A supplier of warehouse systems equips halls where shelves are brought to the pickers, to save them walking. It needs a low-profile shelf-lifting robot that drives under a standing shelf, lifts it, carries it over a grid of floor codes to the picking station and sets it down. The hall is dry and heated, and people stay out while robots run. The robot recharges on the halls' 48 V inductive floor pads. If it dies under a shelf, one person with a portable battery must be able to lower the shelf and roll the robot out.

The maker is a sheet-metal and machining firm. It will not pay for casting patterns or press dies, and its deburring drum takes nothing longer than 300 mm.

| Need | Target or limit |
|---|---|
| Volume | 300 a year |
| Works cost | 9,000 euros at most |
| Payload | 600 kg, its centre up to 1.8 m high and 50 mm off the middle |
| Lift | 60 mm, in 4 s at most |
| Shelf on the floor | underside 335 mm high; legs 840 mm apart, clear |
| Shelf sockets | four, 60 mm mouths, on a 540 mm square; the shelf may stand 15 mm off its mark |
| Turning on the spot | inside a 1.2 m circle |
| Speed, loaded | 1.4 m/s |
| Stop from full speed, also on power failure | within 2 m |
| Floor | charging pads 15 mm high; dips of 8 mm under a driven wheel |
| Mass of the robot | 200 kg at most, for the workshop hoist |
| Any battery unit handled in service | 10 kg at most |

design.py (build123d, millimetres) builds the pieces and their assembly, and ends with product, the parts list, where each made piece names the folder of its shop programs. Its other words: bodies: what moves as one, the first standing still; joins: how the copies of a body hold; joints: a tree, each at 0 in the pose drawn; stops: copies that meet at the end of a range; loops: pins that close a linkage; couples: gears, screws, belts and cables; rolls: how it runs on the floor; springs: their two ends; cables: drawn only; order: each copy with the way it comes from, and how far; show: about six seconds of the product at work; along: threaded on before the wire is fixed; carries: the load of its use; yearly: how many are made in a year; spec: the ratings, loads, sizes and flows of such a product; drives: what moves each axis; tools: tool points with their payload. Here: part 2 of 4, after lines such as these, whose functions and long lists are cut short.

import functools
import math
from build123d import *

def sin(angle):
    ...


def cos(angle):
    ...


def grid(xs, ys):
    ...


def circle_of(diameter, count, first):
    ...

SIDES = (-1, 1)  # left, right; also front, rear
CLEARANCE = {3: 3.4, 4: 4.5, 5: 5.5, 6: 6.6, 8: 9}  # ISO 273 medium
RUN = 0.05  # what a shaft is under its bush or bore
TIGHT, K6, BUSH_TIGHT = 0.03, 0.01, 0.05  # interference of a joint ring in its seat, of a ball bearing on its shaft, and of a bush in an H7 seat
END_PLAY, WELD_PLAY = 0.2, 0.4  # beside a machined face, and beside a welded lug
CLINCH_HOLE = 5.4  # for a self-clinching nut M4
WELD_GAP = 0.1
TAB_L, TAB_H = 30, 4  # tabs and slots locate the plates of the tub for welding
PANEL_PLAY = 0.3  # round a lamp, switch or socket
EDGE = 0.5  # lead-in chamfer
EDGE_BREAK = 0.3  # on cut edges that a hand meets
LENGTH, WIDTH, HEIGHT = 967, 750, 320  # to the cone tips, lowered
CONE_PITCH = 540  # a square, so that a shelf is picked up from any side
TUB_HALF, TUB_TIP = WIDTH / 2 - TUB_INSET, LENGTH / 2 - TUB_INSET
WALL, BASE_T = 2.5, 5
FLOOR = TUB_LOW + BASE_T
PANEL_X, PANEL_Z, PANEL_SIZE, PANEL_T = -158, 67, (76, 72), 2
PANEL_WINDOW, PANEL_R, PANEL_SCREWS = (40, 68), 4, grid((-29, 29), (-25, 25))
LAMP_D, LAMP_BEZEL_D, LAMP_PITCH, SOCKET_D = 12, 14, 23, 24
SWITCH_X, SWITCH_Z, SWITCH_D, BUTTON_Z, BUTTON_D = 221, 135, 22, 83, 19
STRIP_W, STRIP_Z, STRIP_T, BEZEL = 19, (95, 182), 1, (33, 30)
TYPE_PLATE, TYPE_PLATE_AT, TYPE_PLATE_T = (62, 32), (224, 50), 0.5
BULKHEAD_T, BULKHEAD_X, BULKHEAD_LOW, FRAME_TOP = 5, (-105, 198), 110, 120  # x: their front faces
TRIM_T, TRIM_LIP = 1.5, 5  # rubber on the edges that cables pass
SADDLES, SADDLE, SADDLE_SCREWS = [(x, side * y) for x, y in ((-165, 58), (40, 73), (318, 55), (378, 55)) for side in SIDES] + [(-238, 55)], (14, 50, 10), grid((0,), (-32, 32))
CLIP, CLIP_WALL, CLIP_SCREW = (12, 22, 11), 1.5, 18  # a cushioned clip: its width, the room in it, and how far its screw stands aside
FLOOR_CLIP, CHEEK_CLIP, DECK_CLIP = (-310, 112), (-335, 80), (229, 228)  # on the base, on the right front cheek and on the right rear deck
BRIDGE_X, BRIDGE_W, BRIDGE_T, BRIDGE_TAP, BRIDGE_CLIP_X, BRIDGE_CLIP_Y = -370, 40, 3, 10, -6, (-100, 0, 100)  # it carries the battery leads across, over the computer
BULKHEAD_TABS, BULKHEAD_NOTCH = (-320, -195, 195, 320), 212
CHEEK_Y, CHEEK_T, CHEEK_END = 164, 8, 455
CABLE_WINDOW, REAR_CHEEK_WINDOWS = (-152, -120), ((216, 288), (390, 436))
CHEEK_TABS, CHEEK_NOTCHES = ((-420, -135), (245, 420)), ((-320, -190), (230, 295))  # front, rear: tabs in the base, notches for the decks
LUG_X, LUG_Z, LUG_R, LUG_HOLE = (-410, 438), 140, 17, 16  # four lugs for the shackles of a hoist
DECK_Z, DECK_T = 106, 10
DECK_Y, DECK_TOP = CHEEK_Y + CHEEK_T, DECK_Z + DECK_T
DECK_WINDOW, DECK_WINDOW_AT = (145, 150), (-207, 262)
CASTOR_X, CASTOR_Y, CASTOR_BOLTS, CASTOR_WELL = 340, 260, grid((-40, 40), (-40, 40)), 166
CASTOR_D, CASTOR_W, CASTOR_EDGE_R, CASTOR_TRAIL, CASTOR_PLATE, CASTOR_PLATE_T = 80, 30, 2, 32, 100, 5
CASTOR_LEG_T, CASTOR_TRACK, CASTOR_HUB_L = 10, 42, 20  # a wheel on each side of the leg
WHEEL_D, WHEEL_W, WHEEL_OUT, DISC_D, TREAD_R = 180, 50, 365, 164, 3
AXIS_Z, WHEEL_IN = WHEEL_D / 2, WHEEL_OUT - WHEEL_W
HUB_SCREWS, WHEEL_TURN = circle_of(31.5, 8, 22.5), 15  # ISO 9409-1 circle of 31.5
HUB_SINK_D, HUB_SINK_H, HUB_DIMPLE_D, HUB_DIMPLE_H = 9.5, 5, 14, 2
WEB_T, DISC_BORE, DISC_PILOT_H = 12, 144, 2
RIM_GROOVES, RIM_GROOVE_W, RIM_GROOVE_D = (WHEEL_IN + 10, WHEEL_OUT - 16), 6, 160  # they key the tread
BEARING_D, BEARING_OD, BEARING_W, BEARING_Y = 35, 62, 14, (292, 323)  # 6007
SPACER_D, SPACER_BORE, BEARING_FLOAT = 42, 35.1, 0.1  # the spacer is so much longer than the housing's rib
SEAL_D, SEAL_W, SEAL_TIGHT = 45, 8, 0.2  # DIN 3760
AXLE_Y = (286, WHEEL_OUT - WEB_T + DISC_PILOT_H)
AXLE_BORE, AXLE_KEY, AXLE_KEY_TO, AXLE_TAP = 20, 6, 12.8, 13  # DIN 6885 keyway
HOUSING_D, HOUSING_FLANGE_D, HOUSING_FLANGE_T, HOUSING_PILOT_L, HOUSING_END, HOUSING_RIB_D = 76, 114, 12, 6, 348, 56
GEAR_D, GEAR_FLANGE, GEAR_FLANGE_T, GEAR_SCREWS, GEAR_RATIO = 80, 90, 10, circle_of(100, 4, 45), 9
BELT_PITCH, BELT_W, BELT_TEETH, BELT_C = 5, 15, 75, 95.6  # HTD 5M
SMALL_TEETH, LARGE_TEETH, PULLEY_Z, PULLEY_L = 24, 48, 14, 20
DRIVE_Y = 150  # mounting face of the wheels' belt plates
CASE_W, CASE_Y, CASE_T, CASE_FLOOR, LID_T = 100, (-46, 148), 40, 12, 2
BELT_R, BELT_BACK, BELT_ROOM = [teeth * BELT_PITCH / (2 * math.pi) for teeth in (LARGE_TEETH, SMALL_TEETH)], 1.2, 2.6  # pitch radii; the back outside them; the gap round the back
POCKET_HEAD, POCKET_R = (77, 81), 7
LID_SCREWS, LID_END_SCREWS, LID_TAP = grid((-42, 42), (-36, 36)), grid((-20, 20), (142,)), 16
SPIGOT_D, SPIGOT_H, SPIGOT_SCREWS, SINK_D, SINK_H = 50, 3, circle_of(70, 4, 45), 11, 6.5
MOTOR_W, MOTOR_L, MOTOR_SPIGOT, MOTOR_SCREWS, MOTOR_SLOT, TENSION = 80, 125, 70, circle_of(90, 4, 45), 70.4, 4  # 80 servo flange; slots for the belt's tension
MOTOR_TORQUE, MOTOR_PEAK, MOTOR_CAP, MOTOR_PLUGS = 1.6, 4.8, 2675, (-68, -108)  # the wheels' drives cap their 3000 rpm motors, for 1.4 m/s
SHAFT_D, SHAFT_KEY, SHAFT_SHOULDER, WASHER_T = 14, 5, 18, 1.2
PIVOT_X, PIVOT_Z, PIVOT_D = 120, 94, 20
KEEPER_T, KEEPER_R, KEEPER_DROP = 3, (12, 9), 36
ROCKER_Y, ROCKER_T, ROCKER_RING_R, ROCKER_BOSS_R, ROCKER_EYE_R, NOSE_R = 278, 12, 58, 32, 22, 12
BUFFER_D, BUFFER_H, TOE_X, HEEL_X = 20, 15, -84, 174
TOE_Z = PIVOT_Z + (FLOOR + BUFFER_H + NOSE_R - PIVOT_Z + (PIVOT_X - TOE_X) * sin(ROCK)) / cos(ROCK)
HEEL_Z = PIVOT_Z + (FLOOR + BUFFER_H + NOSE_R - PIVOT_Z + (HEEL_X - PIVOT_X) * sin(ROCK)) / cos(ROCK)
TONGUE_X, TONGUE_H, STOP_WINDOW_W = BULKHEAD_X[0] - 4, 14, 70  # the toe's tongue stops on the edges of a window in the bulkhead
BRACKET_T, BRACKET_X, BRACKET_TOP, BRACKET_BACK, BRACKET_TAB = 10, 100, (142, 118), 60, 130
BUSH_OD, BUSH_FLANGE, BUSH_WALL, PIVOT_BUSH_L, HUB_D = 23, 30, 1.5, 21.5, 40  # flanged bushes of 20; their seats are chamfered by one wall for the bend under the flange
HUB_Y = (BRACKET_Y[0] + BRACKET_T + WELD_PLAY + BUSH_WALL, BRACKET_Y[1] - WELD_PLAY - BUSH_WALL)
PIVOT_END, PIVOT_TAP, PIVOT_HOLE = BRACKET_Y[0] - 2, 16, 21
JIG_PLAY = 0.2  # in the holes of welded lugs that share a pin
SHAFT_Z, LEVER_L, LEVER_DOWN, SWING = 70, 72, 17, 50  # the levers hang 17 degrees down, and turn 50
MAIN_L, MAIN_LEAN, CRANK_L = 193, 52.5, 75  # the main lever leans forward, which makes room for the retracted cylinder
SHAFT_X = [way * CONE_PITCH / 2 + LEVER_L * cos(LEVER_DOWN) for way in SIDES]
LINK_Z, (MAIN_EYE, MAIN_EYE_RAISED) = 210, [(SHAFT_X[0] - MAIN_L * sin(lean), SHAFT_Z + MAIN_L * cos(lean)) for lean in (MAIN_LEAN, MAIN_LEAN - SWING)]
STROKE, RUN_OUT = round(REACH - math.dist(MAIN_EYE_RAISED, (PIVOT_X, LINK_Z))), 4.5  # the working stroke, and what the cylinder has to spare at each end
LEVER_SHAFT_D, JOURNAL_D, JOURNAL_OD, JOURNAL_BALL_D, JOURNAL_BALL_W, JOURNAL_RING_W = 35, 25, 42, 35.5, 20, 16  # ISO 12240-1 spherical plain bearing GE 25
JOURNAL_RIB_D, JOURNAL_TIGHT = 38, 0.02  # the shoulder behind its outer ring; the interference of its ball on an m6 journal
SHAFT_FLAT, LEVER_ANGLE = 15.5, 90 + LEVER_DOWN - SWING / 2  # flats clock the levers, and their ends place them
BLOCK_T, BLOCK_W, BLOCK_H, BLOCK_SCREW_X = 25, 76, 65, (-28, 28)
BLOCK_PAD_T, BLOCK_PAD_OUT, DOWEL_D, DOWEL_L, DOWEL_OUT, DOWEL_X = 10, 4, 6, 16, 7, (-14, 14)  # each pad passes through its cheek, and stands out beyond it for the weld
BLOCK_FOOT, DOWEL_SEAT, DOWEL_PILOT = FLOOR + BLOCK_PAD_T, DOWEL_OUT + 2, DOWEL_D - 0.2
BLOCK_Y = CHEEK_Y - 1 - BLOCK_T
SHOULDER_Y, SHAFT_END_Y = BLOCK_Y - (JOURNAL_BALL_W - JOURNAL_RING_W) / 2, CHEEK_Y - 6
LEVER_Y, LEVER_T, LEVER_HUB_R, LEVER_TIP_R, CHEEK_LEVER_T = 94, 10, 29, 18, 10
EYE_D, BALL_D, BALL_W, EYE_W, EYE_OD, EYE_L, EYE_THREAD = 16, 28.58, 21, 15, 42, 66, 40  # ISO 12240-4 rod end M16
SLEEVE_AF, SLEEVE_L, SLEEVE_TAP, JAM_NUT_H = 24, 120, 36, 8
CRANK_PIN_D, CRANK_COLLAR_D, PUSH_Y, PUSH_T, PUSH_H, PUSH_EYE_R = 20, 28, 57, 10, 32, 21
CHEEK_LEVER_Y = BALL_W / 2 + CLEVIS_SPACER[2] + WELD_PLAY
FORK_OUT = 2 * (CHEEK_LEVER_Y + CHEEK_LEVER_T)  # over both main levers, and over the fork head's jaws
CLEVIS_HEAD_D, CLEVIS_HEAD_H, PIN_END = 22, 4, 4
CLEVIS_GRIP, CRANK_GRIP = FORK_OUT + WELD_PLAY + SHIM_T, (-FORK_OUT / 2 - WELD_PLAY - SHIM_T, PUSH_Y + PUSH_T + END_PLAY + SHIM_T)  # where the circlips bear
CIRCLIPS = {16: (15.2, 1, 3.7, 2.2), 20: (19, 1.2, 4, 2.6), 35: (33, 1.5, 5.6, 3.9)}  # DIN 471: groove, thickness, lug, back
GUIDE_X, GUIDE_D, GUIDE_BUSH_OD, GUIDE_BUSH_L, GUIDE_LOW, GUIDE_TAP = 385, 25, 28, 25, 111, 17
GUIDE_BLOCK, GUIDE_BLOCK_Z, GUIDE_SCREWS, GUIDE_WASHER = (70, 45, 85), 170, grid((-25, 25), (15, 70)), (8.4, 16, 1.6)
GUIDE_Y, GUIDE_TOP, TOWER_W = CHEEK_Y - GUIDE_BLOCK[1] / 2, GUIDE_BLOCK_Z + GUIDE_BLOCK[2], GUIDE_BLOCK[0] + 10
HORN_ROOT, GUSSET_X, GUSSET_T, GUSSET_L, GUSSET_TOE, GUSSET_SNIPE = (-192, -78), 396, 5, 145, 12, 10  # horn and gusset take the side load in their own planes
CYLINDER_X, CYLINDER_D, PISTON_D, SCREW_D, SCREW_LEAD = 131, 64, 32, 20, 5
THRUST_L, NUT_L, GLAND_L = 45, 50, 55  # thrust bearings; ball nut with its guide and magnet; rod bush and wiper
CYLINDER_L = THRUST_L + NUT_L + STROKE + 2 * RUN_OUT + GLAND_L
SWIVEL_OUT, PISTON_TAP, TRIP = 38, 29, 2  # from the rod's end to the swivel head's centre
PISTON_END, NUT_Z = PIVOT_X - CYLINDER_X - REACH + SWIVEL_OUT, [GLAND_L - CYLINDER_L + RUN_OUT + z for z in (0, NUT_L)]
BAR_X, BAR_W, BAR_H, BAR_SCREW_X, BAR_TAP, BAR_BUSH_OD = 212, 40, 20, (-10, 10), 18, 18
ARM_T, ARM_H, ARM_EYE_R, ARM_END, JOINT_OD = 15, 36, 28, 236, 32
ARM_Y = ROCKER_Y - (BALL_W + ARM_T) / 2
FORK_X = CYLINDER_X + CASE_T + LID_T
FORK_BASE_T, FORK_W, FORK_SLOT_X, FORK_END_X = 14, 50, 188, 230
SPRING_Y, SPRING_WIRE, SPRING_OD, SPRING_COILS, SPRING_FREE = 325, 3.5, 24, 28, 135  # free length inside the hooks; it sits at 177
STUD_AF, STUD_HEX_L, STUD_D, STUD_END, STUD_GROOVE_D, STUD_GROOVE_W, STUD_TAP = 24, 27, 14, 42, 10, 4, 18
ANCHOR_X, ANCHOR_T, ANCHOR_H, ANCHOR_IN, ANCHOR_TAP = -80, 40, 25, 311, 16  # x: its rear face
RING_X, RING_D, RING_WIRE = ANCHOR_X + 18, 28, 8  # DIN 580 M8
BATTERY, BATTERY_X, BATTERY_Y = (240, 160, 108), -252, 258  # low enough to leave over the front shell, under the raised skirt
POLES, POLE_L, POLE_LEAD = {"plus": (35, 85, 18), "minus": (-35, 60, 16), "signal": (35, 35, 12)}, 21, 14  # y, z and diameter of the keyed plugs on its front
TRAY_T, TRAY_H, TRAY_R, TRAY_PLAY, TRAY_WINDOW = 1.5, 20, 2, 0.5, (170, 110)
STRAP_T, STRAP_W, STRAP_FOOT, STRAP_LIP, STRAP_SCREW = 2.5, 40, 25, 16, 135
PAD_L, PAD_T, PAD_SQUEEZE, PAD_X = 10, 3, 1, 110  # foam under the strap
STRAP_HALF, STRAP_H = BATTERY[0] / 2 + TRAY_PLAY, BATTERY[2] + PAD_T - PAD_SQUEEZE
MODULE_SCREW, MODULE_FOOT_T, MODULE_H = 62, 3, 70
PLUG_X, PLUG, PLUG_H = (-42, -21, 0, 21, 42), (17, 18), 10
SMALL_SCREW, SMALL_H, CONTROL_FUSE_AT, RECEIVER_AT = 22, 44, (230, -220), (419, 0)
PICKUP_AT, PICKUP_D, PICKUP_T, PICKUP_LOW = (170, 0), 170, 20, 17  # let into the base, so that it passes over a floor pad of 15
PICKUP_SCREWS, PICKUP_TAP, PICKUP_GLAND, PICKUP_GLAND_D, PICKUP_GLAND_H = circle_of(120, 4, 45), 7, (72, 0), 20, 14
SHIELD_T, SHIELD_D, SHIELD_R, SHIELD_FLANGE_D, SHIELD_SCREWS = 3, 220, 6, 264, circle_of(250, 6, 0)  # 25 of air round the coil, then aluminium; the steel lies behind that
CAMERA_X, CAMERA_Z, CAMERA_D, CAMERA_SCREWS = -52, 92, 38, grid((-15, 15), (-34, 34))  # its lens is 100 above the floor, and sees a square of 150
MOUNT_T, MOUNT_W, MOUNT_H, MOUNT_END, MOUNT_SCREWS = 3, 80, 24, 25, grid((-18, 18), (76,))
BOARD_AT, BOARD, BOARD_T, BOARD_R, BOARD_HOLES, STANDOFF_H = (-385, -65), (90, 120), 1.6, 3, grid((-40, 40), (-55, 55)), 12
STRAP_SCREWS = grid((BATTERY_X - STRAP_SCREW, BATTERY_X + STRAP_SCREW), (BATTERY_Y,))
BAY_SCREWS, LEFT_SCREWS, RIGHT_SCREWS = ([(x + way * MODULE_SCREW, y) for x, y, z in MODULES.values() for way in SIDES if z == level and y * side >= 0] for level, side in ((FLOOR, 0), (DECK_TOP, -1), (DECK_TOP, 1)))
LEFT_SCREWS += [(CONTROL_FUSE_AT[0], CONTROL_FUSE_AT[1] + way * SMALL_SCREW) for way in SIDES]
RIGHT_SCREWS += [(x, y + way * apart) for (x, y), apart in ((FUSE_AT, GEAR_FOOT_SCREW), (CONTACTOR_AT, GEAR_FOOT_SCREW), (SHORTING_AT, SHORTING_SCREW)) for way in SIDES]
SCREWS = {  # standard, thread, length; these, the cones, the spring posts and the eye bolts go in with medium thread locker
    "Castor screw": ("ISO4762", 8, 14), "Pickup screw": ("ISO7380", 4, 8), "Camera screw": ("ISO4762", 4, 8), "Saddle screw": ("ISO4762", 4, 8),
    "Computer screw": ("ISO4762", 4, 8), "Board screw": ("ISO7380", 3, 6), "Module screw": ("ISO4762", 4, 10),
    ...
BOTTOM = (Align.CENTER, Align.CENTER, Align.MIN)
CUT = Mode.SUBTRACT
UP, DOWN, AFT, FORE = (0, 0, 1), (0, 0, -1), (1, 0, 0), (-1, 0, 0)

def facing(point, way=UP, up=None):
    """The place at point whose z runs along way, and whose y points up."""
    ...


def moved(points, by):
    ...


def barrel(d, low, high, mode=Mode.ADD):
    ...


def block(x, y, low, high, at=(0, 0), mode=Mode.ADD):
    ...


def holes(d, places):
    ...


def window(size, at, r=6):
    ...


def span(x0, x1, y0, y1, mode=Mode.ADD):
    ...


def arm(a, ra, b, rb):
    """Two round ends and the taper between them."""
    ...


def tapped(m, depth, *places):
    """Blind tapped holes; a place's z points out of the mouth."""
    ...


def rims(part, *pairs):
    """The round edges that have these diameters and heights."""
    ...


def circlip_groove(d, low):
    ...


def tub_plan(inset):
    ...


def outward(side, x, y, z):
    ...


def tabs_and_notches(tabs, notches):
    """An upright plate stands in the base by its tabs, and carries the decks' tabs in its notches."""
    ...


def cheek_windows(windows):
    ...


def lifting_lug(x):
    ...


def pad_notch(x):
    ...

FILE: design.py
def rear_cheek_outline():
    span(BULKHEAD_X[1] + BULKHEAD_T, CHEEK_END, FLOOR, FRAME_TOP)
    cheek_windows(REAR_CHEEK_WINDOWS)
    tabs_and_notches(CHEEK_TABS[1], CHEEK_NOTCHES[1])
    pad_notch(SHAFT_X[1])
    lifting_lug(LUG_X[1])


def make_rear_cheek():
    with BuildPart() as cheek:
        with BuildSketch():
            rear_cheek_outline()
        extrude(amount=CHEEK_T)
    return cheek.part


def make_guide_cheek():
    """The left rear one rises to carry a guide block."""
    front, rear = GUIDE_X - TOWER_W / 2, GUIDE_X + TOWER_W / 2
    with BuildPart() as cheek:
        with BuildSketch():
            rear_cheek_outline()
            Polygon((front - 30, FRAME_TOP), (rear, FRAME_TOP), (rear, GUIDE_TOP), (front, GUIDE_TOP), (front, GUIDE_BLOCK_Z), align=None)
            holes(8, moved(GUIDE_SCREWS, (GUIDE_X, GUIDE_BLOCK_Z)))
        extrude(amount=CHEEK_T)
    return cheek.part


def make_guide_gusset():
    """Stands on the left rear deck, behind the guide's tower, and is welded to both. Its origin is the corner between them."""
    with BuildPart() as gusset:
        with BuildSketch():
            Polygon((GUSSET_SNIPE, 0), (GUSSET_L, 0), (GUSSET_L, GUSSET_TOE), (GUSSET_TOE, GUIDE_TOP - DECK_TOP - 5), (0, GUIDE_TOP - DECK_TOP - 5), (0, GUSSET_SNIPE), align=None)
        extrude(amount=GUSSET_T)
    return gusset.part


def deck_tabs(k):
    for x in CHEEK_NOTCHES[k]:
        span(x - TAB_L / 2, x + TAB_L / 2, CHEEK_Y, DECK_Y)
    span(BULKHEAD_X[k], BULKHEAD_X[k] + BULKHEAD_T, BULKHEAD_NOTCH - TAB_L / 2, BULKHEAD_NOTCH + TAB_L / 2)


def make_front_deck():
    """Carries a battery above and a castor below; the left one lies the other way up."""
    with BuildPart() as deck:
        with BuildSketch():
            add(tub_plan(WALL + WELD_GAP))
            span(-LENGTH, BULKHEAD_X[0], DECK_Y, WIDTH, Mode.INTERSECT)
            deck_tabs(0)
            window(DECK_WINDOW, DECK_WINDOW_AT, 20)
            holes(8, moved(CASTOR_BOLTS, (-CASTOR_X, CASTOR_Y)))
            holes(6, STRAP_SCREWS)
        extrude(amount=DECK_T)
    return deck.part


def rear_deck(screws):
    """Carries power electronics, whose heat it spreads, and a castor."""
    with BuildPart() as deck:
        with BuildSketch():
            add(tub_plan(WALL + WELD_GAP))
            span(BULKHEAD_X[1] + BULKHEAD_T, LENGTH, DECK_Y, WIDTH, Mode.INTERSECT)
            deck_tabs(1)
            holes(8, moved(CASTOR_BOLTS, (CASTOR_X, CASTOR_Y)))
            holes(4, [(x, abs(y)) for x, y in screws])
        extrude(amount=DECK_T)
    return deck.part


def make_rear_deck():
    return rear_deck(LEFT_SCREWS)


def make_switchgear_deck():
    return rear_deck([*RIGHT_SCREWS, (DECK_CLIP[0] - CLIP_SCREW, DECK_CLIP[1])])


def make_rocker_bracket():
    """Each pair is reamed in line in the welded tub."""
    with BuildPart() as bracket:
        with BuildSketch() as outline:
            Polygon((BRACKET_X, FLOOR), (BULKHEAD_X[1], FLOOR), (BULKHEAD_X[1], BRACKET_BACK), BRACKET_TOP, (BRACKET_X, BRACKET_TOP[1]), align=None)
            fillet(outline.vertices().group_by(Axis.Y)[-1], 15)
            tabs_and_notches([BRACKET_TAB], [])
            holes(PIVOT_D, [(PIVOT_X, PIVOT_Z)])
            holes(5, [(PIVOT_X, PIVOT_Z - KEEPER_DROP)])
        extrude(amount=BRACKET_T)
        chamfer(rims(bracket, (PIVOT_D, BRACKET_T)), EDGE)
    return bracket.part


def make_block_pad():
    """Its y runs outward through the cheek. The holes of all four are made from below, in one jig on the welded tub; the face stays as rolled."""
    with BuildPart() as pad:
        with BuildSketch():
            span(-BLOCK_W / 2, BLOCK_W / 2, -BLOCK_T / 2, DECK_Y + BLOCK_PAD_OUT - BLOCK_Y - BLOCK_T / 2)
            holes(8, grid(BLOCK_SCREW_X, (0,)))
            holes(DOWEL_D, grid(DOWEL_X, (0,)))
        extrude(amount=BLOCK_PAD_T)
    return pad.part


def make_lead_bridge():
    with BuildPart() as bridge:
        with BuildSketch():
            RectangleRounded(BRIDGE_W, 2 * DECK_Y + 6, 3)
            holes(CLEARANCE[4], grid((0,), [side * (CHEEK_Y + CHEEK_T / 2) for side in SIDES]))
            holes(4, grid((BRIDGE_CLIP_X + CLIP_SCREW,), BRIDGE_CLIP_Y))
        extrude(amount=BRIDGE_T)
    return bridge.part


def make_pickup_shield():
    """A pan between the coil's field and the steel of the tub; its z points down, from its inside bottom."""
    wall, rim = SHIELD_D / 2, SHIELD_FLANGE_D / 2
    with BuildPart() as shield:
        with BuildSketch(Plane.XZ) as section:
            Polygon((0, -SHIELD_T), (wall + SHIELD_T, -SHIELD_T), (wall + SHIELD_T, PICKUP_T - SHIELD_T), (rim, PICKUP_T - SHIELD_T), (rim, PICKUP_T), (wall, PICKUP_T), (wall, 0), (0, 0), align=None)
            for corner, r in (((wall, 0), SHIELD_R), ((wall + SHIELD_T, -SHIELD_T), SHIELD_R + SHIELD_T), ((wall, PICKUP_T), SHIELD_R), ((wall + SHIELD_T, PICKUP_T - SHIELD_T), SHIELD_R - SHIELD_T)):
                fillet(section.vertices().sort_by_distance(corner)[0], r)
        revolve(axis=Axis.Z)
        with Locations(*PICKUP_SCREWS):
            barrel(CLEARANCE[4], -SHIELD_T, 0, CUT)
        with Locations(PICKUP_GLAND):
            barrel(PICKUP_GLAND_D + 1, -SHIELD_T, 0, CUT)
        with Locations(*[(x, y, PICKUP_T) for x, y in SHIELD_SCREWS]):
            countersunk(3, CUT)
            barrel(CLEARANCE[3], -SHIELD_T, 0, CUT)
    return shield.part


def make_camera_mount():
    """An angle on the front bulkhead; its origin is the middle of the camera's seat."""
    back = BULKHEAD_X[0] + BULKHEAD_T - CAMERA_X
    with BuildPart() as mount:
        with BuildSketch(Plane.XZ) as side_view:
            span(back, MOUNT_END, -MOUNT_T, 0)
            span(back, back + MOUNT_T, -MOUNT_H, 0)
            for corner, r in (((back, 0), 2 * MOUNT_T), ((back + MOUNT_T, -MOUNT_T), MOUNT_T)):
                fillet(side_view.vertices().sort_by_distance(corner)[0], r)
        extrude(amount=MOUNT_W / 2, both=True)
        with BuildSketch():
            Circle(CAMERA_D / 2)
            with Locations(*CAMERA_SCREWS):
                Circle(4 / 2)
        extrude(amount=-MOUNT_T, mode=CUT)
        with Locations(*[facing((back, y, z - CAMERA_Z), AFT) for y, z in MOUNT_SCREWS]):
            barrel(CLEARANCE[4], 0, MOUNT_T, CUT)
    return mount.part


def make_spring_block():
    with BuildPart() as anchor:
        with BuildSketch():
            span(ANCHOR_IN - SPRING_Y, TUB_HALF - WALL - SPRING_Y, -ANCHOR_H / 2, ANCHOR_H / 2)
        extrude(amount=-ANCHOR_T)
        tapped(8, ANCHOR_TAP, facing((0, 0, 0)))
    return anchor.part


def side_panel(d, places):
    with BuildPart() as panel:
        with BuildSketch():
            RectangleRounded(*PANEL_SIZE, PANEL_R)
            holes(CLEARANCE[4], PANEL_SCREWS)
            holes(d + PANEL_PLAY, places)
        extrude(amount=PANEL_T)
    return panel.part


def make_lamp_panel():
    return side_panel(LAMP_D, grid((0,), (-LAMP_PITCH, 0, LAMP_PITCH)))


def make_socket_panel():
    return side_panel(SOCKET_D, [(0, 0)])


def make_switch_plate():
    with BuildPart() as plate:
        with BuildSketch():
            with Locations((0, sum(STRIP_Z) / 2 - SWITCH_Z)):
                RectangleRounded(STRIP_W, STRIP_Z[1] - STRIP_Z[0], 1.5)
            RectangleRounded(*BEZEL, 4)
            holes(SWITCH_D + PANEL_PLAY, [(0, 0)])
        extrude(amount=STRIP_T)
    return plate.part


def make_type_plate():
    with BuildPart() as plate:
        with BuildSketch():
            RectangleRounded(*TYPE_PLATE, 2)
        extrude(amount=TYPE_PLATE_T)
    return plate.part


def make_battery_tray():
    wide = BATTERY[1] + 2 * TRAY_PLAY
    with BuildPart() as tray:
        with BuildSketch(Plane.YZ):
            with Locations((0, TRAY_H + TRAY_T)):
                RectangleRounded(wide + 2 * TRAY_T, 2 * (TRAY_H + TRAY_T), TRAY_R + TRAY_T)
                RectangleRounded(wide, 2 * TRAY_H, TRAY_R, mode=CUT)
            span(-wide, wide, 0, TRAY_H, Mode.INTERSECT)
        extrude(amount=BATTERY[0] / 2, both=True)
        with BuildSketch():  # tabs under the strap's feet
            Rectangle(BATTERY[0] + 2 * STRAP_FOOT, STRAP_W)
        extrude(amount=TRAY_T)
        with BuildSketch():
            RectangleRounded(*TRAY_WINDOW, 20)
        extrude(amount=TRAY_T, mode=CUT)
        with Locations((-STRAP_SCREW, 0), (STRAP_SCREW, 0)):
            barrel(CLEARANCE[6], 0, TRAY_T, CUT)
    return tray.part


def make_battery_strap():
    """Holds one end of a battery down. With the front one off, the battery slides out from under the rear one."""
    half, high = STRAP_HALF, STRAP_H
    with BuildPart() as strap:
        with BuildSketch(Plane.XZ) as side_view:
            span(half - STRAP_LIP, half + STRAP_T, high, high + STRAP_T)
            span(half, half + STRAP_T, 0, high)
            span(half, BATTERY[0] / 2 + STRAP_FOOT, 0, STRAP_T)
            for x, z, r in ((half, high, STRAP_T), (half + STRAP_T, high + STRAP_T, 2 * STRAP_T), (half + STRAP_T, STRAP_T, STRAP_T), (half, 0, 2 * STRAP_T)):
                fillet(side_view.vertices().sort_by_distance((x, z))[0], r)
        extrude(amount=STRAP_W / 2, both=True)
        with Locations((STRAP_SCREW, 0)):
            barrel(CLEARANCE[6], 0, STRAP_T, CUT)
    return strap.part


def make_control_board():
    with BuildPart() as board:
        with BuildSketch():
            RectangleRounded(*BOARD, BOARD_R)
            holes(3.2, BOARD_HOLES)
        extrude(amount=BOARD_T)
    return board.part


# ---------------------------------------------------------------- wheels and rockers; a round piece's z runs outward from the centreline


def wheel_rim(mode=Mode.ADD):
    """Grooved against side scrub; the land between the grooves is knurled against the torque."""
    barrel(RIM_GROOVE_D, WHEEL_IN, WHEEL_OUT, mode)
    for low, high in zip((WHEEL_IN, *[z + RIM_GROOVE_W for z in RIM_GROOVES]), (*RIM_GROOVES, WHEEL_OUT)):
        barrel(DISC_D, low, high, mode)


def make_wheel_disc():
    web = WHEEL_OUT - WEB_T
    with BuildPart() as disc:
        wheel_rim()
        barrel(DISC_BORE, WHEEL_IN, web, CUT)
        barrel(SEAL_D + RUN, web, AXLE_Y[1], CUT)  # centres on the axle's head
        barrel(HUB_DIMPLE_D, WHEEL_OUT - HUB_DIMPLE_H, WHEEL_OUT, CUT)
        chamfer(rims(disc, (DISC_BORE, WHEEL_IN), (SEAL_D + RUN, web)), EDGE)
        with Locations(*[(x, y, WHEEL_OUT) for x, y in HUB_SCREWS]):
            CounterBoreHole(CLEARANCE[5] / 2, HUB_SINK_D / 2, HUB_SINK_H, WEB_T)
        chamfer(rims(disc, (HUB_DIMPLE_D, WHEEL_OUT), (HUB_SINK_D, WHEEL_OUT)), EDGE_BREAK)
    return disc.part


def make_wheel_tread():
    with BuildPart() as tread:
        barrel(WHEEL_D, WHEEL_IN, WHEEL_OUT)
        fillet(tread.edges().filter_by(GeomType.CIRCLE), TREAD_R)
        wheel_rim(CUT)
    return tread.part


def make_wheel_axle():
    seat, head = BEARING_D + K6, BEARING_Y[1] + BEARING_W
    with BuildPart() as axle:
        barrel(seat, AXLE_Y[0], head)
        barrel(SEAL_D, head, AXLE_Y[1])
        barrel(AXLE_BORE, *AXLE_Y, CUT)
        chamfer(rims(axle, (seat, AXLE_Y[0]), (SEAL_D, head), (SEAL_D, AXLE_Y[1]), (AXLE_BORE, AXLE_Y[0])), EDGE)
        circlip_groove(BEARING_D, BEARING_Y[0] - CIRCLIPS[BEARING_D][1] - 0.1)
        block(AXLE_KEY_TO, AXLE_KEY, *AXLE_Y, at=(AXLE_KEY_TO / 2, 0), mode=CUT)
        tapped(5, AXLE_TAP, *[facing((x, y, AXLE_Y[1])) for x, y in HUB_SCREWS])
    return axle.part


def make_bearing_spacer():
    with BuildPart() as spacer:
        barrel(SPACER_D, BEARING_Y[0] + BEARING_W, BEARING_Y[1])
        barrel(SPACER_BORE, BEARING_Y[0], BEARING_Y[1], CUT)
    return spacer.part


def make_axle_housing():
    """Both seats are H7: the outer rings, whose load stands still, slide in, and the rib between them locates the axle."""
    face = ROCKER_Y + ROCKER_T
    inner, seat = face - HOUSING_PILOT_L, BEARING_OD
    with BuildPart() as housing:
        barrel(GEAR_D - RUN, inner, face)
        barrel(HOUSING_FLANGE_D, face, face + HOUSING_FLANGE_T)
        barrel(HOUSING_D, face, HOUSING_END)
        barrel(HOUSING_RIB_D, inner, HOUSING_END, CUT)
        barrel(seat, inner, BEARING_Y[0] + BEARING_W + BEARING_FLOAT, CUT)
        barrel(seat, BEARING_Y[1], HOUSING_END, CUT)
        chamfer(rims(housing, (GEAR_D - RUN, inner), (seat, inner), (HOUSING_D, HOUSING_END), (seat, HOUSING_END), (HOUSING_FLANGE_D, face + HOUSING_FLANGE_T)), 2 * EDGE)
        with Locations(*GEAR_SCREWS):
            barrel(6, face, face + HOUSING_FLANGE_T, CUT)
    return housing.part


def make_angle_lever():
    """The wheel's axis is its origin. Toe and heel meet the rubber buffers; the toe's tongue is the hard stop."""
    pivot, eye = (PIVOT_X, PIVOT_Z - AXIS_Z), (PIVOT_X, LINK_Z - AXIS_Z)
    with BuildPart() as lever:
        with BuildSketch() as outline:
            arm((0, 0), ROCKER_RING_R, pivot, ROCKER_BOSS_R)
            arm(pivot, ROCKER_BOSS_R, eye, ROCKER_EYE_R)
            fillet(outline.vertices().sort_by_distance((PIVOT_X - ROCKER_BOSS_R, pivot[1] + ROCKER_BOSS_R))[0], 25)
            arm(pivot, ROCKER_BOSS_R - 6, (HEEL_X, HEEL_Z - AXIS_Z), NOSE_R)
            arm((0, TOE_Z - AXIS_Z), NOSE_R, (TOE_X, TOE_Z - AXIS_Z), NOSE_R)
            with Locations(((TONGUE_X + TOE_X) / 2, TOE_Z - AXIS_Z)):
                RectangleRounded(TOE_X - TONGUE_X, TONGUE_H, 1)
            holes(GEAR_D, [(0, 0)])
            holes(CLEARANCE[6], GEAR_SCREWS)
            holes(HUB_D + 2 * WELD_GAP, [pivot])
            holes(EYE_D, [eye])
        extrude(amount=ROCKER_T)
        chamfer(rims(lever, (GEAR_D, ROCKER_T), (EYE_D, ROCKER_T)), EDGE)
    return lever.part


def make_pivot_hub():
    with BuildPart() as hub:
        barrel(HUB_D, *HUB_Y)
        barrel(BUSH_OD, *HUB_Y, CUT)
        chamfer(rims(hub, *grid((HUB_D,), HUB_Y)), EDGE)
        chamfer(rims(hub, *grid((BUSH_OD,), HUB_Y)), BUSH_WALL)
    return hub.part


def make_pivot_axle():
    with BuildPart() as axle:
        barrel(PIVOT_D - RUN, PIVOT_END, TUB_HALF)
        chamfer(axle.edges().filter_by(GeomType.CIRCLE), 2 * EDGE)
        tapped(8, PIVOT_TAP, facing((0, 0, TUB_HALF)))
    return axle.part


def make_axle_keeper():
    with BuildPart() as keeper:
        with BuildSketch():
            arm((0, 0), KEEPER_R[0], (0, -KEEPER_DROP), KEEPER_R[1])
            holes(CLEARANCE[8], [(0, 0)])
            holes(CLEARANCE[5], [(0, -KEEPER_DROP)])
        extrude(amount=KEEPER_T)
    return keeper.part


def make_spring_post():
    """The nut of the link's shoulder screw; the spring hooks into its groove."""
    groove = SPRING_Y - ROCKER_Y - ROCKER_T
    with BuildPart() as post:
        with BuildSketch():
            RegularPolygon(STUD_AF / 2, 6, major_radius=False)
        extrude(amount=STUD_HEX_L)
        barrel(STUD_D, 0, groove - STUD_GROOVE_W / 2)
        barrel(STUD_GROOVE_D, 0, STUD_END)
        barrel(STUD_D, groove + STUD_GROOVE_W / 2, STUD_END)
        chamfer(rims(post, (STUD_D, STUD_END)), EDGE)
        tapped(12, STUD_TAP, facing((0, 0, 0), DOWN))
    return post.part


def belt_pocket():
    """Follows the belt's back, and widens for the motor's screws."""
    with BuildSketch() as pocket:
        arm((0, 0), BELT_R[0] + BELT_BACK + BELT_ROOM, (0, BELT_C), BELT_R[1] + BELT_BACK + BELT_ROOM)
        with Locations((0, BELT_C)):
            RectangleRounded(*POCKET_HEAD, POCKET_R)
    return pocket.sketch


def make_belt_plate():
    """The large pulley's axis is its z; motor and gearbox, or motor and cylinder, are screwed to z = 0."""
    with BuildPart() as case:
        block(CASE_W, CASE_Y[1] - CASE_Y[0], 0, CASE_T, at=(0, sum(CASE_Y) / 2))
        extrude(Pos(0, 0, CASE_FLOOR) * belt_pocket(), amount=CASE_T, mode=CUT)
        with BuildSketch():
            Circle(SPIGOT_D / 2)
            with Locations((0, BELT_C)):
                SlotCenterToCenter(TENSION, MOTOR_SLOT, rotation=90)
            with Locations(*moved(MOTOR_SCREWS, (0, BELT_C))):
                SlotCenterToCenter(TENSION, CLEARANCE[6], rotation=90)
        extrude(amount=CASE_FLOOR, mode=CUT)
        chamfer(rims(case, (SPIGOT_D, 0)), EDGE)
        with Locations(*[(x, y, CASE_FLOOR) for x, y in SPIGOT_SCREWS]):
            CounterBoreHole(CLEARANCE[6] / 2, SINK_D / 2, SINK_H, CASE_FLOOR)
        tapped(6, LID_TAP, *[facing((x, y, CASE_T)) for x, y in LID_SCREWS + LID_END_SCREWS])
    return case.part


def make_belt_lid():
    with BuildPart() as lid:
        with BuildSketch():
            with Locations((0, sum(CASE_Y) / 2)):
                RectangleRounded(CASE_W, CASE_Y[1] - CASE_Y[0], 2)
            holes(CLEARANCE[6], LID_SCREWS + LID_END_SCREWS)
        extrude(amount=LID_T)
    return lid.part

# ---------------------------------------------------------------- cross link and lift linkage


def make_link_arm():
    with BuildPart() as link:
        with BuildSketch() as outline:
            Circle(ARM_EYE_R)
            span(0, ARM_END - PIVOT_X, -ARM_H / 2, ARM_H / 2)
            fillet(outline.vertices().filter_by(lambda v: abs(abs(v.Y) - ARM_H / 2) < 0.01), 8)
            holes(JOINT_OD - TIGHT, [(0, 0)])
            holes(CLEARANCE[8], grid([BAR_X - PIVOT_X + x for x in BAR_SCREW_X], (0,)))
        extrude(amount=ARM_T)
        chamfer(rims(link, (JOINT_OD - TIGHT, ARM_T)), EDGE)
    return link.part


def make_cross_bar():
    with BuildPart() as bar:
        Box(BAR_W, 2 * ARM_Y, BAR_H)
        barrel(BAR_BUSH_OD, -BAR_H, BAR_H, CUT)
        chamfer(rims(bar, (BAR_BUSH_OD, BAR_H / 2)), EDGE)
        tapped(8, BAR_TAP, *[outward(side, x, ARM_Y, 0) for side in SIDES for x in BAR_SCREW_X])
    return bar.part


def make_fork_head():
    with BuildPart() as fork:
        block(CASE_W, CASE_W, 0, FORK_BASE_T)
        block(FORK_W, FORK_OUT, 0, FORK_END_X - FORK_X)
        block(FORK_W, BAR_H + 2 * END_PLAY, FORK_SLOT_X - FORK_X, FORK_END_X - FORK_X, mode=CUT)
        with Locations(*LID_SCREWS):
            barrel(CLEARANCE[6], 0, FORK_BASE_T, CUT)
        with Locations(facing((0, 0, BAR_X - FORK_X), (0, 1, 0))):
            barrel(EYE_D, -FORK_OUT, FORK_OUT, CUT)
        chamfer(fork.edges().group_by(Axis.Z)[-1].filter_by(Axis.X).sort_by(Axis.Y)[1:3], 2 * EDGE)
        chamfer(fork.edges().filter_by(GeomType.CIRCLE).filter_by(lambda e: e.radius > EYE_D / 3).sort_by(Axis.Y)[0], EDGE)
    return fork.part


def make_clevis_pin():
    tip = -CLEVIS_GRIP - PIN_END
    with BuildPart() as pin:
        barrel(CLEVIS_HEAD_D, 0, CLEVIS_HEAD_H)
        barrel(EYE_D - RUN, tip, 0)
        chamfer(rims(pin, (CLEVIS_HEAD_D, CLEVIS_HEAD_H), (EYE_D - RUN, tip)), EDGE)
        circlip_groove(EYE_D, -CLEVIS_GRIP - CIRCLIPS[EYE_D][1])
    return pin.part


def make_lever_shaft():
    """The flat toward +x ends at the middle levers, the one opposite at the lift levers."""
    with BuildPart() as shaft:
        barrel(LEVER_SHAFT_D, -SHOULDER_Y, SHOULDER_Y)
        for way, start in ((1, CHEEK_LEVER_Y), (-1, LEVER_Y)):
            for low, high in ((-SHOULDER_Y, -start), (start, SHOULDER_Y)):
                block(LEVER_SHAFT_D, LEVER_SHAFT_D, low, high, at=(way * (SHAFT_FLAT + LEVER_SHAFT_D / 2), 0), mode=CUT)
        barrel(JOURNAL_D + JOURNAL_TIGHT, -SHAFT_END_Y, SHAFT_END_Y)
        chamfer(rims(shaft, (JOURNAL_D + JOURNAL_TIGHT, -SHAFT_END_Y), (JOURNAL_D + JOURNAL_TIGHT, SHAFT_END_Y)), 2 * EDGE)
    return shaft.part


def lever(thick, *eyes, flats=(0,)):
    """A lever that is welded on a lever shaft; an eye is its place, its outer radius and its diameter, a flat the way it faces."""
    with BuildPart() as plate:
        with BuildSketch():
            for at, r, _ in eyes:
                arm((0, 0), LEVER_HUB_R, at, r)
            for (a, ra, _), (b, rb, _) in zip(eyes, eyes[1:]):
                arm(a, ra, b, rb)
            holes(LEVER_SHAFT_D + 2 * WELD_GAP, [(0, 0)])
            for angle in flats:
                with PolarLocations(SHAFT_FLAT + WELD_GAP + 2, 1, angle):
                    Rectangle(4, LEVER_SHAFT_D / 2)
            for at, _, d in eyes:
                holes(d, [at])
        extrude(amount=thick)
        chamfer(rims(plate, *[(d, thick) for *_, d in eyes]), EDGE)
    return plate.part


def make_lift_lever():
    return lever(LEVER_T, ((LEVER_L, 0), LEVER_TIP_R, EYE_D), flats=(-LEVER_ANGLE, 180 - LEVER_ANGLE))


def make_main_lever():
    """A triangle between the shaft, the crank pin and the cylinder's eye."""
    ahead = MAIN_LEAN - SWING / 2
    return lever(CHEEK_LEVER_T, ((CRANK_L, 0), PUSH_EYE_R, CRANK_PIN_D + JIG_PLAY), ((MAIN_L * cos(ahead), MAIN_L * sin(ahead)), LEVER_TIP_R, EYE_D + JIG_PLAY))


def make_rear_lever():
    return lever(CHEEK_LEVER_T, ((CRANK_L, 0), PUSH_EYE_R, CRANK_PIN_D + JIG_PLAY))


def make_crank_pin():
    """Lies in a pair of levers, and holds the push rod clear of the lift's motor."""
    low, high = CRANK_GRIP
    with BuildPart() as pin:
        barrel(CRANK_PIN_D - RUN, low - PIN_END, high + PIN_END)
        barrel(CRANK_COLLAR_D, FORK_OUT / 2, PUSH_Y - BUSH_WALL - END_PLAY)
        chamfer(rims(pin, (CRANK_PIN_D - RUN, low - PIN_END), (CRANK_PIN_D - RUN, high + PIN_END)), EDGE)
        circlip_groove(CRANK_PIN_D, low - CIRCLIPS[CRANK_PIN_D][1])
        circlip_groove(CRANK_PIN_D, high - 0.1)
    return pin.part


def make_push_rod():
    """Its bushes are pressed in from the chamfered face, which their flanges seat on."""
    eyes = [(0, 0), (CONE_PITCH, 0)]
    with BuildPart() as rod:
        with BuildSketch() as outline:
            span(0, CONE_PITCH, -PUSH_H / 2, PUSH_H / 2)
            with Locations(*eyes):
                Circle(PUSH_EYE_R)
            fillet(outline.vertices().filter_by(lambda v: abs(abs(v.Y) - PUSH_H / 2) < 0.01), 20)
            holes(BUSH_OD, eyes)
        extrude(amount=PUSH_T)
        chamfer(rims(rod, (BUSH_OD, PUSH_T)), BUSH_WALL)
    return rod.part


def make_bearing_block():
    """Stands on two dowels, and is screwed down from above. The bearing's outer ring slides in the H7 seat, and its ball aligns itself to the shaft."""
    foot = BLOCK_FOOT - SHAFT_Z
    with BuildPart() as housing:
        block(BLOCK_W, BLOCK_H, 0, BLOCK_T, at=(0, foot + BLOCK_H / 2))
        barrel(JOURNAL_RIB_D, 0, BLOCK_T, CUT)
        barrel(JOURNAL_OD, BLOCK_T - JOURNAL_RING_W - END_PLAY, BLOCK_T, CUT)
        chamfer(rims(housing, (JOURNAL_OD, BLOCK_T)), EDGE)
        for d, depth, pattern in ((CLEARANCE[8], BLOCK_H, BLOCK_SCREW_X), (DOWEL_D, DOWEL_SEAT, DOWEL_X), (DOWEL_PILOT, DOWEL_SEAT + 1, DOWEL_X)):
            with Locations(*[facing((x, foot, BLOCK_T / 2), (0, 1, 0)) for x in pattern]):
                barrel(d, 0, depth, CUT)
    return housing.part


def make_rod_sleeve():
    """Its rod ends are screwed in to length by half turns of 1 mm, so that the cones stand level, and locked by jam nuts."""
    with BuildPart() as sleeve:
        with BuildSketch():
            RegularPolygon(SLEEVE_AF / 2, 6, major_radius=False)
        extrude(amount=SLEEVE_L / 2, both=True)
        tapped(16, SLEEVE_TAP, facing((0, 0, SLEEVE_L / 2)), facing((0, 0, -SLEEVE_L / 2), DOWN))
    return sleeve.part


# ---------------------------------------------------------------- bought parts


def hexagon(af, low, high, mode=Mode.ADD):
    add(Solid.extrude(Face(Wire.make_polygon([(x, y, low) for x, y in circle_of(af / cos(30), 6, 0)])), (0, 0, high - low)), mode=mode)


def countersunk(m, mode=Mode.ADD):
    """The head of ISO 10642, below z = 0."""
    Cone(m / 2, 1.12 * m, 0.62 * m, align=(Align.CENTER, Align.CENTER, Align.MAX), mode=mode)


@functools.cache
def make_screw(name):
    standard, m, length = SCREWS[name]
    with BuildPart() as screw:
        barrel(m, -length, 0)
        chamfer(rims(screw, (m, -length)), min(0.12 * m, 0.6))
        if standard == "ISO10642":
            countersunk(m)
            hexagon(2, -1.4, 0, CUT)
            return screw.part
        if standard == "ISO4762":
            head, high, key = {4: (7, 4, 3), 5: (8.5, 5, 4), 6: (10, 6, 5), 8: (13, 8, 6)}[m]
            barrel(head, 0, high)
            chamfer(rims(screw, (head, high)), 0.08 * m)
        else:
            head, high, key = {3: (5.7, 1.65, 2), 4: (7.6, 2.2, 2.5), 5: (9.5, 2.75, 3), 6: (10.5, 3.3, 4), 8: (14, 4.4, 5)}[m]
            with BuildSketch(Plane.XZ):
                with BuildLine():
                    Polyline((0.62 * key, high), (0, high), (0, 0), (head / 2, 0), (head / 2, 0.15 * high))
                    RadiusArc((head / 2, 0.15 * high), (0.62 * key, high), -0.6 * head)
                make_face()
            revolve(axis=Axis.Z)
        hexagon(key, 0.45 * high, high, CUT)
    return screw.part


def make_nut(m, af, high, collar=0):
    with BuildPart() as nut:
        hexagon(af, 0, high)
        if collar:
            barrel(0.9 * af, high, high + collar)
        barrel(m, 0, high + collar, CUT)
    return nut.part


def make_dowel():
    with BuildPart() as dowel:
        barrel(DOWEL_D, 0, DOWEL_L)
        chamfer(dowel.edges().filter_by(GeomType.CIRCLE), EDGE)
    return dowel.part


def make_clinch_nut():
    with BuildPart() as nut:
        barrel(7.9, 0, 2)
        barrel(CLINCH_HOLE, -0.9, 0)
        barrel(4, -0.9, 2, CUT)
    return nut.part


def make_washer(bore, outside, thick):
    with BuildPart() as washer:
        barrel(outside, 0, thick)
        barrel(bore, 0, thick, CUT)
    return washer.part


def make_edge_trim(size, r, sheet, closed):
    """A U of rubber round a window in a plate, or round its upper half."""
    with BuildPart() as trim:
        for low, high, lip in ((-TRIM_T, 0, TRIM_LIP), (0, sheet, 0), (sheet, sheet + TRIM_T, TRIM_LIP)):
            with BuildSketch(Plane.XY.offset(low)):
                RectangleRounded(size[0] + 2 * lip, size[1] + 2 * lip, r + lip)
                window((size[0] - 2 * TRIM_T, size[1] - 2 * TRIM_T), (0, 0), r - TRIM_T)
                if not closed:
                    span(-size[0], size[0], -size[1], 0, CUT)
            extrude(amount=high - low)
    return trim.part


def make_cable_saddle():
    """The cables that run under it are tied to its bridge."""
    long, wide, high = SADDLE
    with BuildPart() as saddle:
        with BuildSketch():
            RectangleRounded(long, wide + 26, 4)
            holes(CLEARANCE[4], SADDLE_SCREWS)
        extrude(amount=MODULE_FOOT_T)
        block(long, wide + 5, 0, high + 2.5)
        block(long, wide, 0, high, mode=CUT)
    return saddle.part


def make_cable_clip():
    """A cushioned steel loop round the leads, which run along x."""
    long, wide, high = CLIP
    with BuildPart() as clip:
        with BuildSketch(Plane.YZ):
            with Locations((0, high / 2 + CLIP_WALL)):
                RectangleRounded(wide + 2 * CLIP_WALL, high + 2 * CLIP_WALL, 2 + CLIP_WALL)
                RectangleRounded(wide, high, 2, mode=CUT)
            span(0, CLIP_SCREW + long / 2, 0, CLIP_WALL)
        extrude(amount=long / 2, both=True)
        with Locations((0, CLIP_SCREW)):
            barrel(CLEARANCE[4], 0, CLIP_WALL, CUT)
    return clip.part


def make_shoulder_screw():
    """ISO 7379, 16 x 30 with M12."""
    with BuildPart() as screw:
        barrel(24, 0, 11)
        barrel(EYE_D - 0.03, -30, 0)
        barrel(12, -48, -30)
        chamfer(rims(screw, (24, 11), (12, -48)), 1)
        hexagon(8, 5, 11, CUT)
    return screw.part


def make_circlip(d):
    groove, thick, lug, back = CIRCLIPS[d]
    with BuildPart() as clip:
        with BuildSketch():
            with Locations((0, 0.2 * back)):
                Circle(groove / 2 + 0.8 * back)
            span(-1.4 * lug, 1.4 * lug, -groove / 2 - lug, 0)
            Circle(groove / 2 + lug, mode=Mode.INTERSECT)
            Circle(groove / 2, mode=CUT)
            span(-0.45 * lug, 0.45 * lug, -d, 0, CUT)
            holes(0.4 * lug, grid((-0.92 * lug, 0.92 * lug), (-groove / 2 - 0.3 * lug,)))
        extrude(amount=thick)
    return clip.part


def make_bush(bore, outside, length, flange=0):
    """A wrapped composite bush; it reaches down from z = 0, where its flange seats."""
    wall = (outside - bore) / 2 if flange else 0
    with BuildPart() as bush:
        barrel(outside + BUSH_TIGHT, wall - length, 0)
        if flange:
            barrel(flange, 0, wall)
        barrel(bore, -length, length, CUT)
        chamfer(rims(bush, (outside + BUSH_TIGHT, wall - length)), 0.4)
    return bush.part


def make_bearing_inner():
    with BuildPart() as inner:
        barrel(44, 0, BEARING_W)
        barrel(BEARING_D, 0, BEARING_W, CUT)
        chamfer(rims(inner, (BEARING_D, 0), (BEARING_D, BEARING_W)), 1)
    return inner.part


def make_bearing_outer():
    """With its balls and seals."""
    with BuildPart() as outer:
        barrel(BEARING_OD, 0, BEARING_W)
        chamfer(outer.edges().filter_by(GeomType.CIRCLE), 1)
        barrel(53, 0, BEARING_W, CUT)
        barrel(53, 0.5, BEARING_W - 0.5)
        barrel(44.1, 0, BEARING_W, CUT)
    return outer.part


def make_lip_seal():
    with BuildPart() as seal:
        barrel(BEARING_OD + SEAL_TIGHT, 0, SEAL_W)
        barrel(BEARING_OD - 5, 0, SEAL_W - 2, CUT)
        barrel(SEAL_D + 4, 2, SEAL_W)
        barrel(SEAL_D, 0, SEAL_W, CUT)
    return seal.part


def make_rod_end():
    """The ball's bore runs along z, the stud along -y."""
    with BuildPart() as body:
        barrel(EYE_OD, -EYE_W / 2, EYE_W / 2)
        fillet(body.edges().filter_by(GeomType.CIRCLE), 2)
        with Locations(facing((0, 0, 0), (0, -1, 0))):
            barrel(16, EYE_OD / 2 - 4, EYE_L)
        Sphere(BALL_D / 2 + 0.03, rotation=(0, 0, 45), mode=CUT)
    return body.part


def make_ball(bore=EYE_D, d=BALL_D, wide=BALL_W):
    with BuildPart() as ball:
        Sphere(d / 2)
        barrel(2 * d, -wide / 2, wide / 2, Mode.INTERSECT)
        barrel(bore, -wide, wide, CUT)
    return ball.part


def make_joint_ring(outside=JOINT_OD, ball=BALL_D, wide=EYE_W):
    with BuildPart() as outer:
        barrel(outside, -wide / 2, wide / 2)
        chamfer(outer.edges().filter_by(GeomType.CIRCLE), EDGE)
        Sphere(ball / 2 + 0.03, mode=CUT)
    return outer.part


def make_eye_bolt():
    with BuildPart() as bolt:
        barrel(8, -13, 0)
        barrel(20, 0, 3)
        with Locations(Location((0, 0, RING_X - ANCHOR_X), (90, 0, 0))):
            Torus(RING_D / 2, RING_WIRE / 2, rotation=(0, 0, 90))
    return bolt.part


SPRING_ENDS = (RING_X + (RING_D - RING_WIRE) / 2, PIVOT_X + STUD_GROOVE_D / 2)  # where its hooks bear


def make_spring():
    """A tension spring along x, stretched to its place, with an open hook at each end."""
    r, length = (SPRING_OD - SPRING_WIRE) / 2, SPRING_ENDS[1] - SPRING_ENDS[0]
    first, last, body = r - SPRING_WIRE / 2, length - r + SPRING_WIRE / 2, SPRING_OD + 2
    hook = [(r * cos(a), r * sin(a)) for a in range(-75, 91, 15)]
    coils = [(body + (length - 2 * body) * k / (8 * SPRING_COILS), r * sin(45 * k), r * cos(45 * k)) for k in range(8 * SPRING_COILS + 1)]
    path = [(first - x, 0, z) for x, z in hook] + [(body - 8, 0.1 * r, r)] + coils[1:-1] + [(length - body + 8, -0.1 * r, r)] + [(last + x, 0, z) for x, z in hook[::-1]]
    wire, pieces = Edge.make_spline([Vector(p) for p in path]), SPRING_COILS + 2
    with BuildPart() as spring:
        with BuildSketch(Plane(wire @ 0, z_dir=wire % 0)):
            Circle(SPRING_WIRE / 2)
        sweep(path=Wire([wire.trim(k / pieces, (k + 1) / pieces) for k in range(pieces)]))
    return spring.part


def make_buffer():
    with BuildPart() as buffer:
        barrel(BUFFER_D, 0, BUFFER_H)
        fillet(rims(buffer, (BUFFER_D, BUFFER_H)), 1.5)
        barrel(6, -BASE_T, 0)
    return buffer.part


def make_castor_plate():
    with BuildPart() as plate:
        with BuildSketch():
            RectangleRounded(CASTOR_PLATE, CASTOR_PLATE, 10)
            holes(CLEARANCE[8], CASTOR_BOLTS)
        extrude(amount=-CASTOR_PLATE_T)
        barrel(72, -10, 0)  # upper ball race
        barrel(16, -21.2, 0)  # king pin
        barrel(26, -24, -21.1)
    return plate.part


def make_castor_fork():
    axle = CASTOR_D / 2 - DECK_Z
    shoulder, end = (CASTOR_TRACK / 2 + way * (CASTOR_HUB_L / 2 + END_PLAY) for way in SIDES)
    with BuildPart() as fork:
        with BuildSketch(Plane.XZ):
            arm((0, -20), 36, (CASTOR_TRAIL, axle), 13)
            span(-50, 50, -16, 20, CUT)
        extrude(amount=CASTOR_LEG_T / 2, both=True)
        barrel(28, -27, -21, CUT)  # room for the king pin's head
        barrel(76, -21, -10.1)  # lower ball race
        barrel(16.2, -21, 0, CUT)
        with Locations(facing((CASTOR_TRAIL, 0, axle), (0, 1, 0))):
            barrel(20, -shoulder, shoulder)
            barrel(12, -end, end)
            hexagon(18, end, end + 4)
            hexagon(18, -end - 4, -end)
    return fork.part


def make_castor_wheel():
    """One of a pair that share the load on flat treads; each turns by itself, so that they swivel with little scrub."""
    with BuildPart() as wheel:
        barrel(CASTOR_D, -CASTOR_W / 2, CASTOR_W / 2)
        fillet(wheel.edges().filter_by(GeomType.CIRCLE), CASTOR_EDGE_R)
        barrel(32, CASTOR_HUB_L / 2, CASTOR_W, CUT)
        barrel(32, -CASTOR_W, -CASTOR_HUB_L / 2, CUT)
        barrel(12.1, -CASTOR_W, CASTOR_W, CUT)
    return wheel.part


def pulley_shaft(low):
    """The keyed shaft end, tapped M5, that motor, gearbox and cylinder have in common."""
    end = PULLEY_Z + PULLEY_L - 0.5
    barrel(SHAFT_SHOULDER, low, PULLEY_Z)
    barrel(SHAFT_D - 0.02, PULLEY_Z, end)
    block(4, SHAFT_KEY - 0.02, PULLEY_Z + 2, end - 2, at=(SHAFT_D / 2, 0))
    barrel(5, end - 13, end, CUT)


def make_motor_stator():
    with BuildPart() as stator:
        with BuildSketch():
            RectangleRounded(MOTOR_W, MOTOR_W, 5)
        extrude(amount=-10)
        with BuildSketch(Plane.XY.offset(-10)) as section:
            Rectangle(MOTOR_W, MOTOR_W)
            chamfer(section.vertices(), 16)
        extrude(amount=-68)
        barrel(MOTOR_SPIGOT, 0, SPIGOT_H)
        barrel(42, -70, -14, CUT)  # the rotor's room inside the winding
        barrel(SHAFT_SHOULDER + 0.1, -MOTOR_L, SPIGOT_H, CUT)
        with Locations(*MOTOR_SCREWS):
            barrel(6, -10, 0, CUT)
        with Locations(facing((MOTOR_W / 2, 0, MOTOR_PLUGS[0]), AFT)):  # keyed socket for phases and brake
            barrel(18, 0, 18)
    return stator.part


def make_motor_rotor():
    with BuildPart() as rotor:
        pulley_shaft(-MOTOR_L + 12)
        barrel(41, -69.8, -14.2)  # magnets
        barrel(56, -91, -87)  # brake disc
        barrel(40, -112, -110)  # code disc
    return rotor.part


def motor_end(low, high):
    with BuildSketch() as section:
        Rectangle(MOTOR_W, MOTOR_W)
        chamfer(section.vertices(), 16)
    extrude(Pos(0, 0, low) * section.sketch, amount=high - low)


def make_motor_brake():
    with BuildPart() as brake:
        motor_end(-98, -78)
        barrel(58, -91.3, -86.7, CUT)
        barrel(SHAFT_SHOULDER + 1, -98, -78, CUT)
    return brake.part


def make_motor_encoder():
    with BuildPart() as encoder:
        motor_end(-MOTOR_L, -98)
        chamfer(encoder.faces().sort_by(Axis.Z)[0].edges(), 2)
        barrel(46, -116, -98, CUT)
        with Locations(facing((MOTOR_W / 2, 0, MOTOR_PLUGS[1]), AFT)):  # keyed socket
            barrel(14, 0, 18)
    return encoder.part


GEAR_L = ROCKER_Y - DRIVE_Y


def make_gearbox_housing():
    with BuildPart() as housing:
        barrel(GEAR_D, -GEAR_L - SPIGOT_H, 0)
        barrel(GEAR_D + 4, -15, 0)
        barrel(SPIGOT_D - 0.02, 0, SPIGOT_H)
        with BuildSketch(Plane.XY.offset(-GEAR_L)):
            RectangleRounded(GEAR_FLANGE, GEAR_FLANGE, 8)
            holes(CLEARANCE[6], GEAR_SCREWS)
        extrude(amount=GEAR_FLANGE_T)
        barrel(64, -104, -44, CUT)  # ring gear
        barrel(SHAFT_SHOULDER + 0.1, -44, SPIGOT_H, CUT)
        barrel(25.1, -GEAR_L - SPIGOT_H, -104, CUT)
        with Locations(*SPIGOT_SCREWS):
            barrel(6, -13, 0, CUT)
    return housing.part


def make_gearbox_sun():
    with BuildPart() as sun:
        pulley_shaft(-50)
        barrel(30, -48, -44.1)
        barrel(20, -92, -48)
    return sun.part


def make_gearbox_carrier():
    end = -GEAR_L - 38
    with BuildPart() as carrier:
        barrel(62, -103.9, -93)
        barrel(62, -54, -48.2)
        barrel(22, -54, -48, CUT)
        with PolarLocations(21, 3):  # planets
            barrel(21, -93, -54)
        barrel(25, -GEAR_L - SPIGOT_H, -100)
        barrel(AXLE_BORE - 0.02, end, -100)
        block(5, AXLE_KEY - 0.02, end + 2, end + 27, at=(-AXLE_BORE / 2, 0))
    return carrier.part


def make_cylinder_tube():
    with BuildPart() as tube:
        with BuildSketch():
            RectangleRounded(70, 70, 6)
            holes(6, SPIGOT_SCREWS)
        extrude(amount=-12)
        barrel(SPIGOT_D - 0.02, 0, SPIGOT_H)
        barrel(56, -34, 0)
        barrel(CYLINDER_D, -CYLINDER_L, -34)
        chamfer(rims(tube, (CYLINDER_D, -CYLINDER_L), (CYLINDER_D, -34)), 3)
        barrel(48, NUT_Z[0] - RUN_OUT, NUT_Z[1] + STROKE + RUN_OUT, CUT)  # the nut's way, between its end cushions
        barrel(PISTON_D + 0.1, -CYLINDER_L, 4 - THRUST_L, CUT)  # guide bush and wiper
        barrel(47, -36, -6, CUT)  # thrust bearing pair
        barrel(SHAFT_SHOULDER + 0.1, -THRUST_L, SPIGOT_H, CUT)
    return tube.part


def make_ball_screw():
    with BuildPart() as screw:
        pulley_shaft(-THRUST_L)
        barrel(46.8, -35.9, -6.1)
        barrel(SCREW_D, NUT_Z[0] - RUN_OUT, 3 - THRUST_L)
    return screw.part


def make_piston_rod():
    """With the ball nut, at the outer end of its working stroke."""
    end = PISTON_END
    with BuildPart() as rod:
        barrel(47.8, *NUT_Z)
        barrel(PISTON_D, end, NUT_Z[1])
        barrel(SCREW_D + 0.2, end + PISTON_TAP + 1, NUT_Z[1], CUT)
        barrel(16, end, end + PISTON_TAP, CUT)
    return rod.part


def make_end_switch():
    with BuildPart() as switch:
        block(8, 8, -12, 12, at=(CYLINDER_D / 2 + 3, 0))
        barrel(CYLINDER_D + 1.6, -4, 4)  # band clamp
        barrel(CYLINDER_D, -12, 12, CUT)
    return switch.part


def make_pulley(teeth, flanged):
    outside = teeth * BELT_PITCH / math.pi - 1.15
    with BuildPart() as pulley:
        with BuildSketch():
            Circle(outside / 2)
            with PolarLocations(outside / 2, teeth, start_angle=180 / teeth * flanged):
                SlotOverall(4.4, 3.2, mode=CUT)
        extrude(amount=PULLEY_L)
        if flanged:
            barrel(outside + 5, 0, 1.5)
            barrel(outside + 5, PULLEY_L - 1.5, PULLEY_L)
        barrel(SHAFT_D, 0, PULLEY_L, CUT)
        block(4.6, SHAFT_KEY, 0, PULLEY_L, at=(SHAFT_D / 2, 0), mode=CUT)
    return pulley.part


def make_belt():
    large, small = BELT_R
    lean = math.asin((large - small) / BELT_C)
    wrap, run = large * (math.pi / 2 + lean), BELT_C * math.cos(lean)

    def point(s, out):
        """So far along the pitch line from the large pulley's crown, and so far outside it."""
        side, s = math.copysign(1, s), abs(s)
        turn = s / large if s < wrap else math.pi / 2 + lean + max(s - wrap - run, 0) / small
        along = min(max(s - wrap, 0), run) / run
        r = large + (small - large) * along + out
        return side * r * math.sin(turn), BELT_C * along - r * math.cos(turn)

    tooth = [(-1.45, -0.62), (-0.75, -2.35), (0.75, -2.35), (1.45, -0.62)]  # the teeth are round
    with BuildPart() as belt:
        with BuildSketch():
            arm((0, 0), large + BELT_BACK, (0, BELT_C), small + BELT_BACK)
            Polygon(*[point(k * BELT_PITCH + s, out) for k in range(-(BELT_TEETH // 2), BELT_TEETH // 2 + 1) for s, out in tooth], align=None, mode=CUT)
        extrude(amount=BELT_W / 2, both=True)
    return belt.part


def make_battery():
    with BuildPart() as battery:
        Box(*BATTERY, align=BOTTOM)
        fillet(battery.edges(), 4)
        for y, z, d in POLES.values():  # shrouded angle plugs
            with Locations(facing((-BATTERY[0] / 2, y, z), FORE)):
                barrel(d, 0, POLE_L)
    return battery.part


def make_battery_pad():
    with BuildPart() as pad:
        block(PAD_L, STRAP_W, -PAD_T, 0)
    return pad.part


def make_module(fins):
    """A unit of the power electronics on its foot plate, with five keyed plugs on top."""
    with BuildPart() as module:
        with BuildSketch():
            RectangleRounded(2 * MODULE_SCREW + 12, 44, 3)
            holes(CLEARANCE[4], grid((-MODULE_SCREW, MODULE_SCREW), (0,)))
        extrude(amount=MODULE_FOOT_T)
        block(108, 44, 0, MODULE_H)
        for k in range(fins):
            block(96 / fins - 3, 16, MODULE_FOOT_T + 3, MODULE_H, at=((k + 0.5) * 96 / fins - 48, 22), mode=CUT)
        for x in PLUG_X:
            block(*PLUG, MODULE_H, MODULE_H + PLUG_H, at=(x, 0))
    return module.part


def unit_foot(wide, long, screw):
    with BuildSketch() as foot:
        RectangleRounded(wide, long, 5)
        holes(CLEARANCE[4], grid((0,), (-screw, screw)))
    extrude(foot.sketch, amount=MODULE_FOOT_T)


def small_foot():
    unit_foot(34, 2 * SMALL_SCREW + 11, SMALL_SCREW)
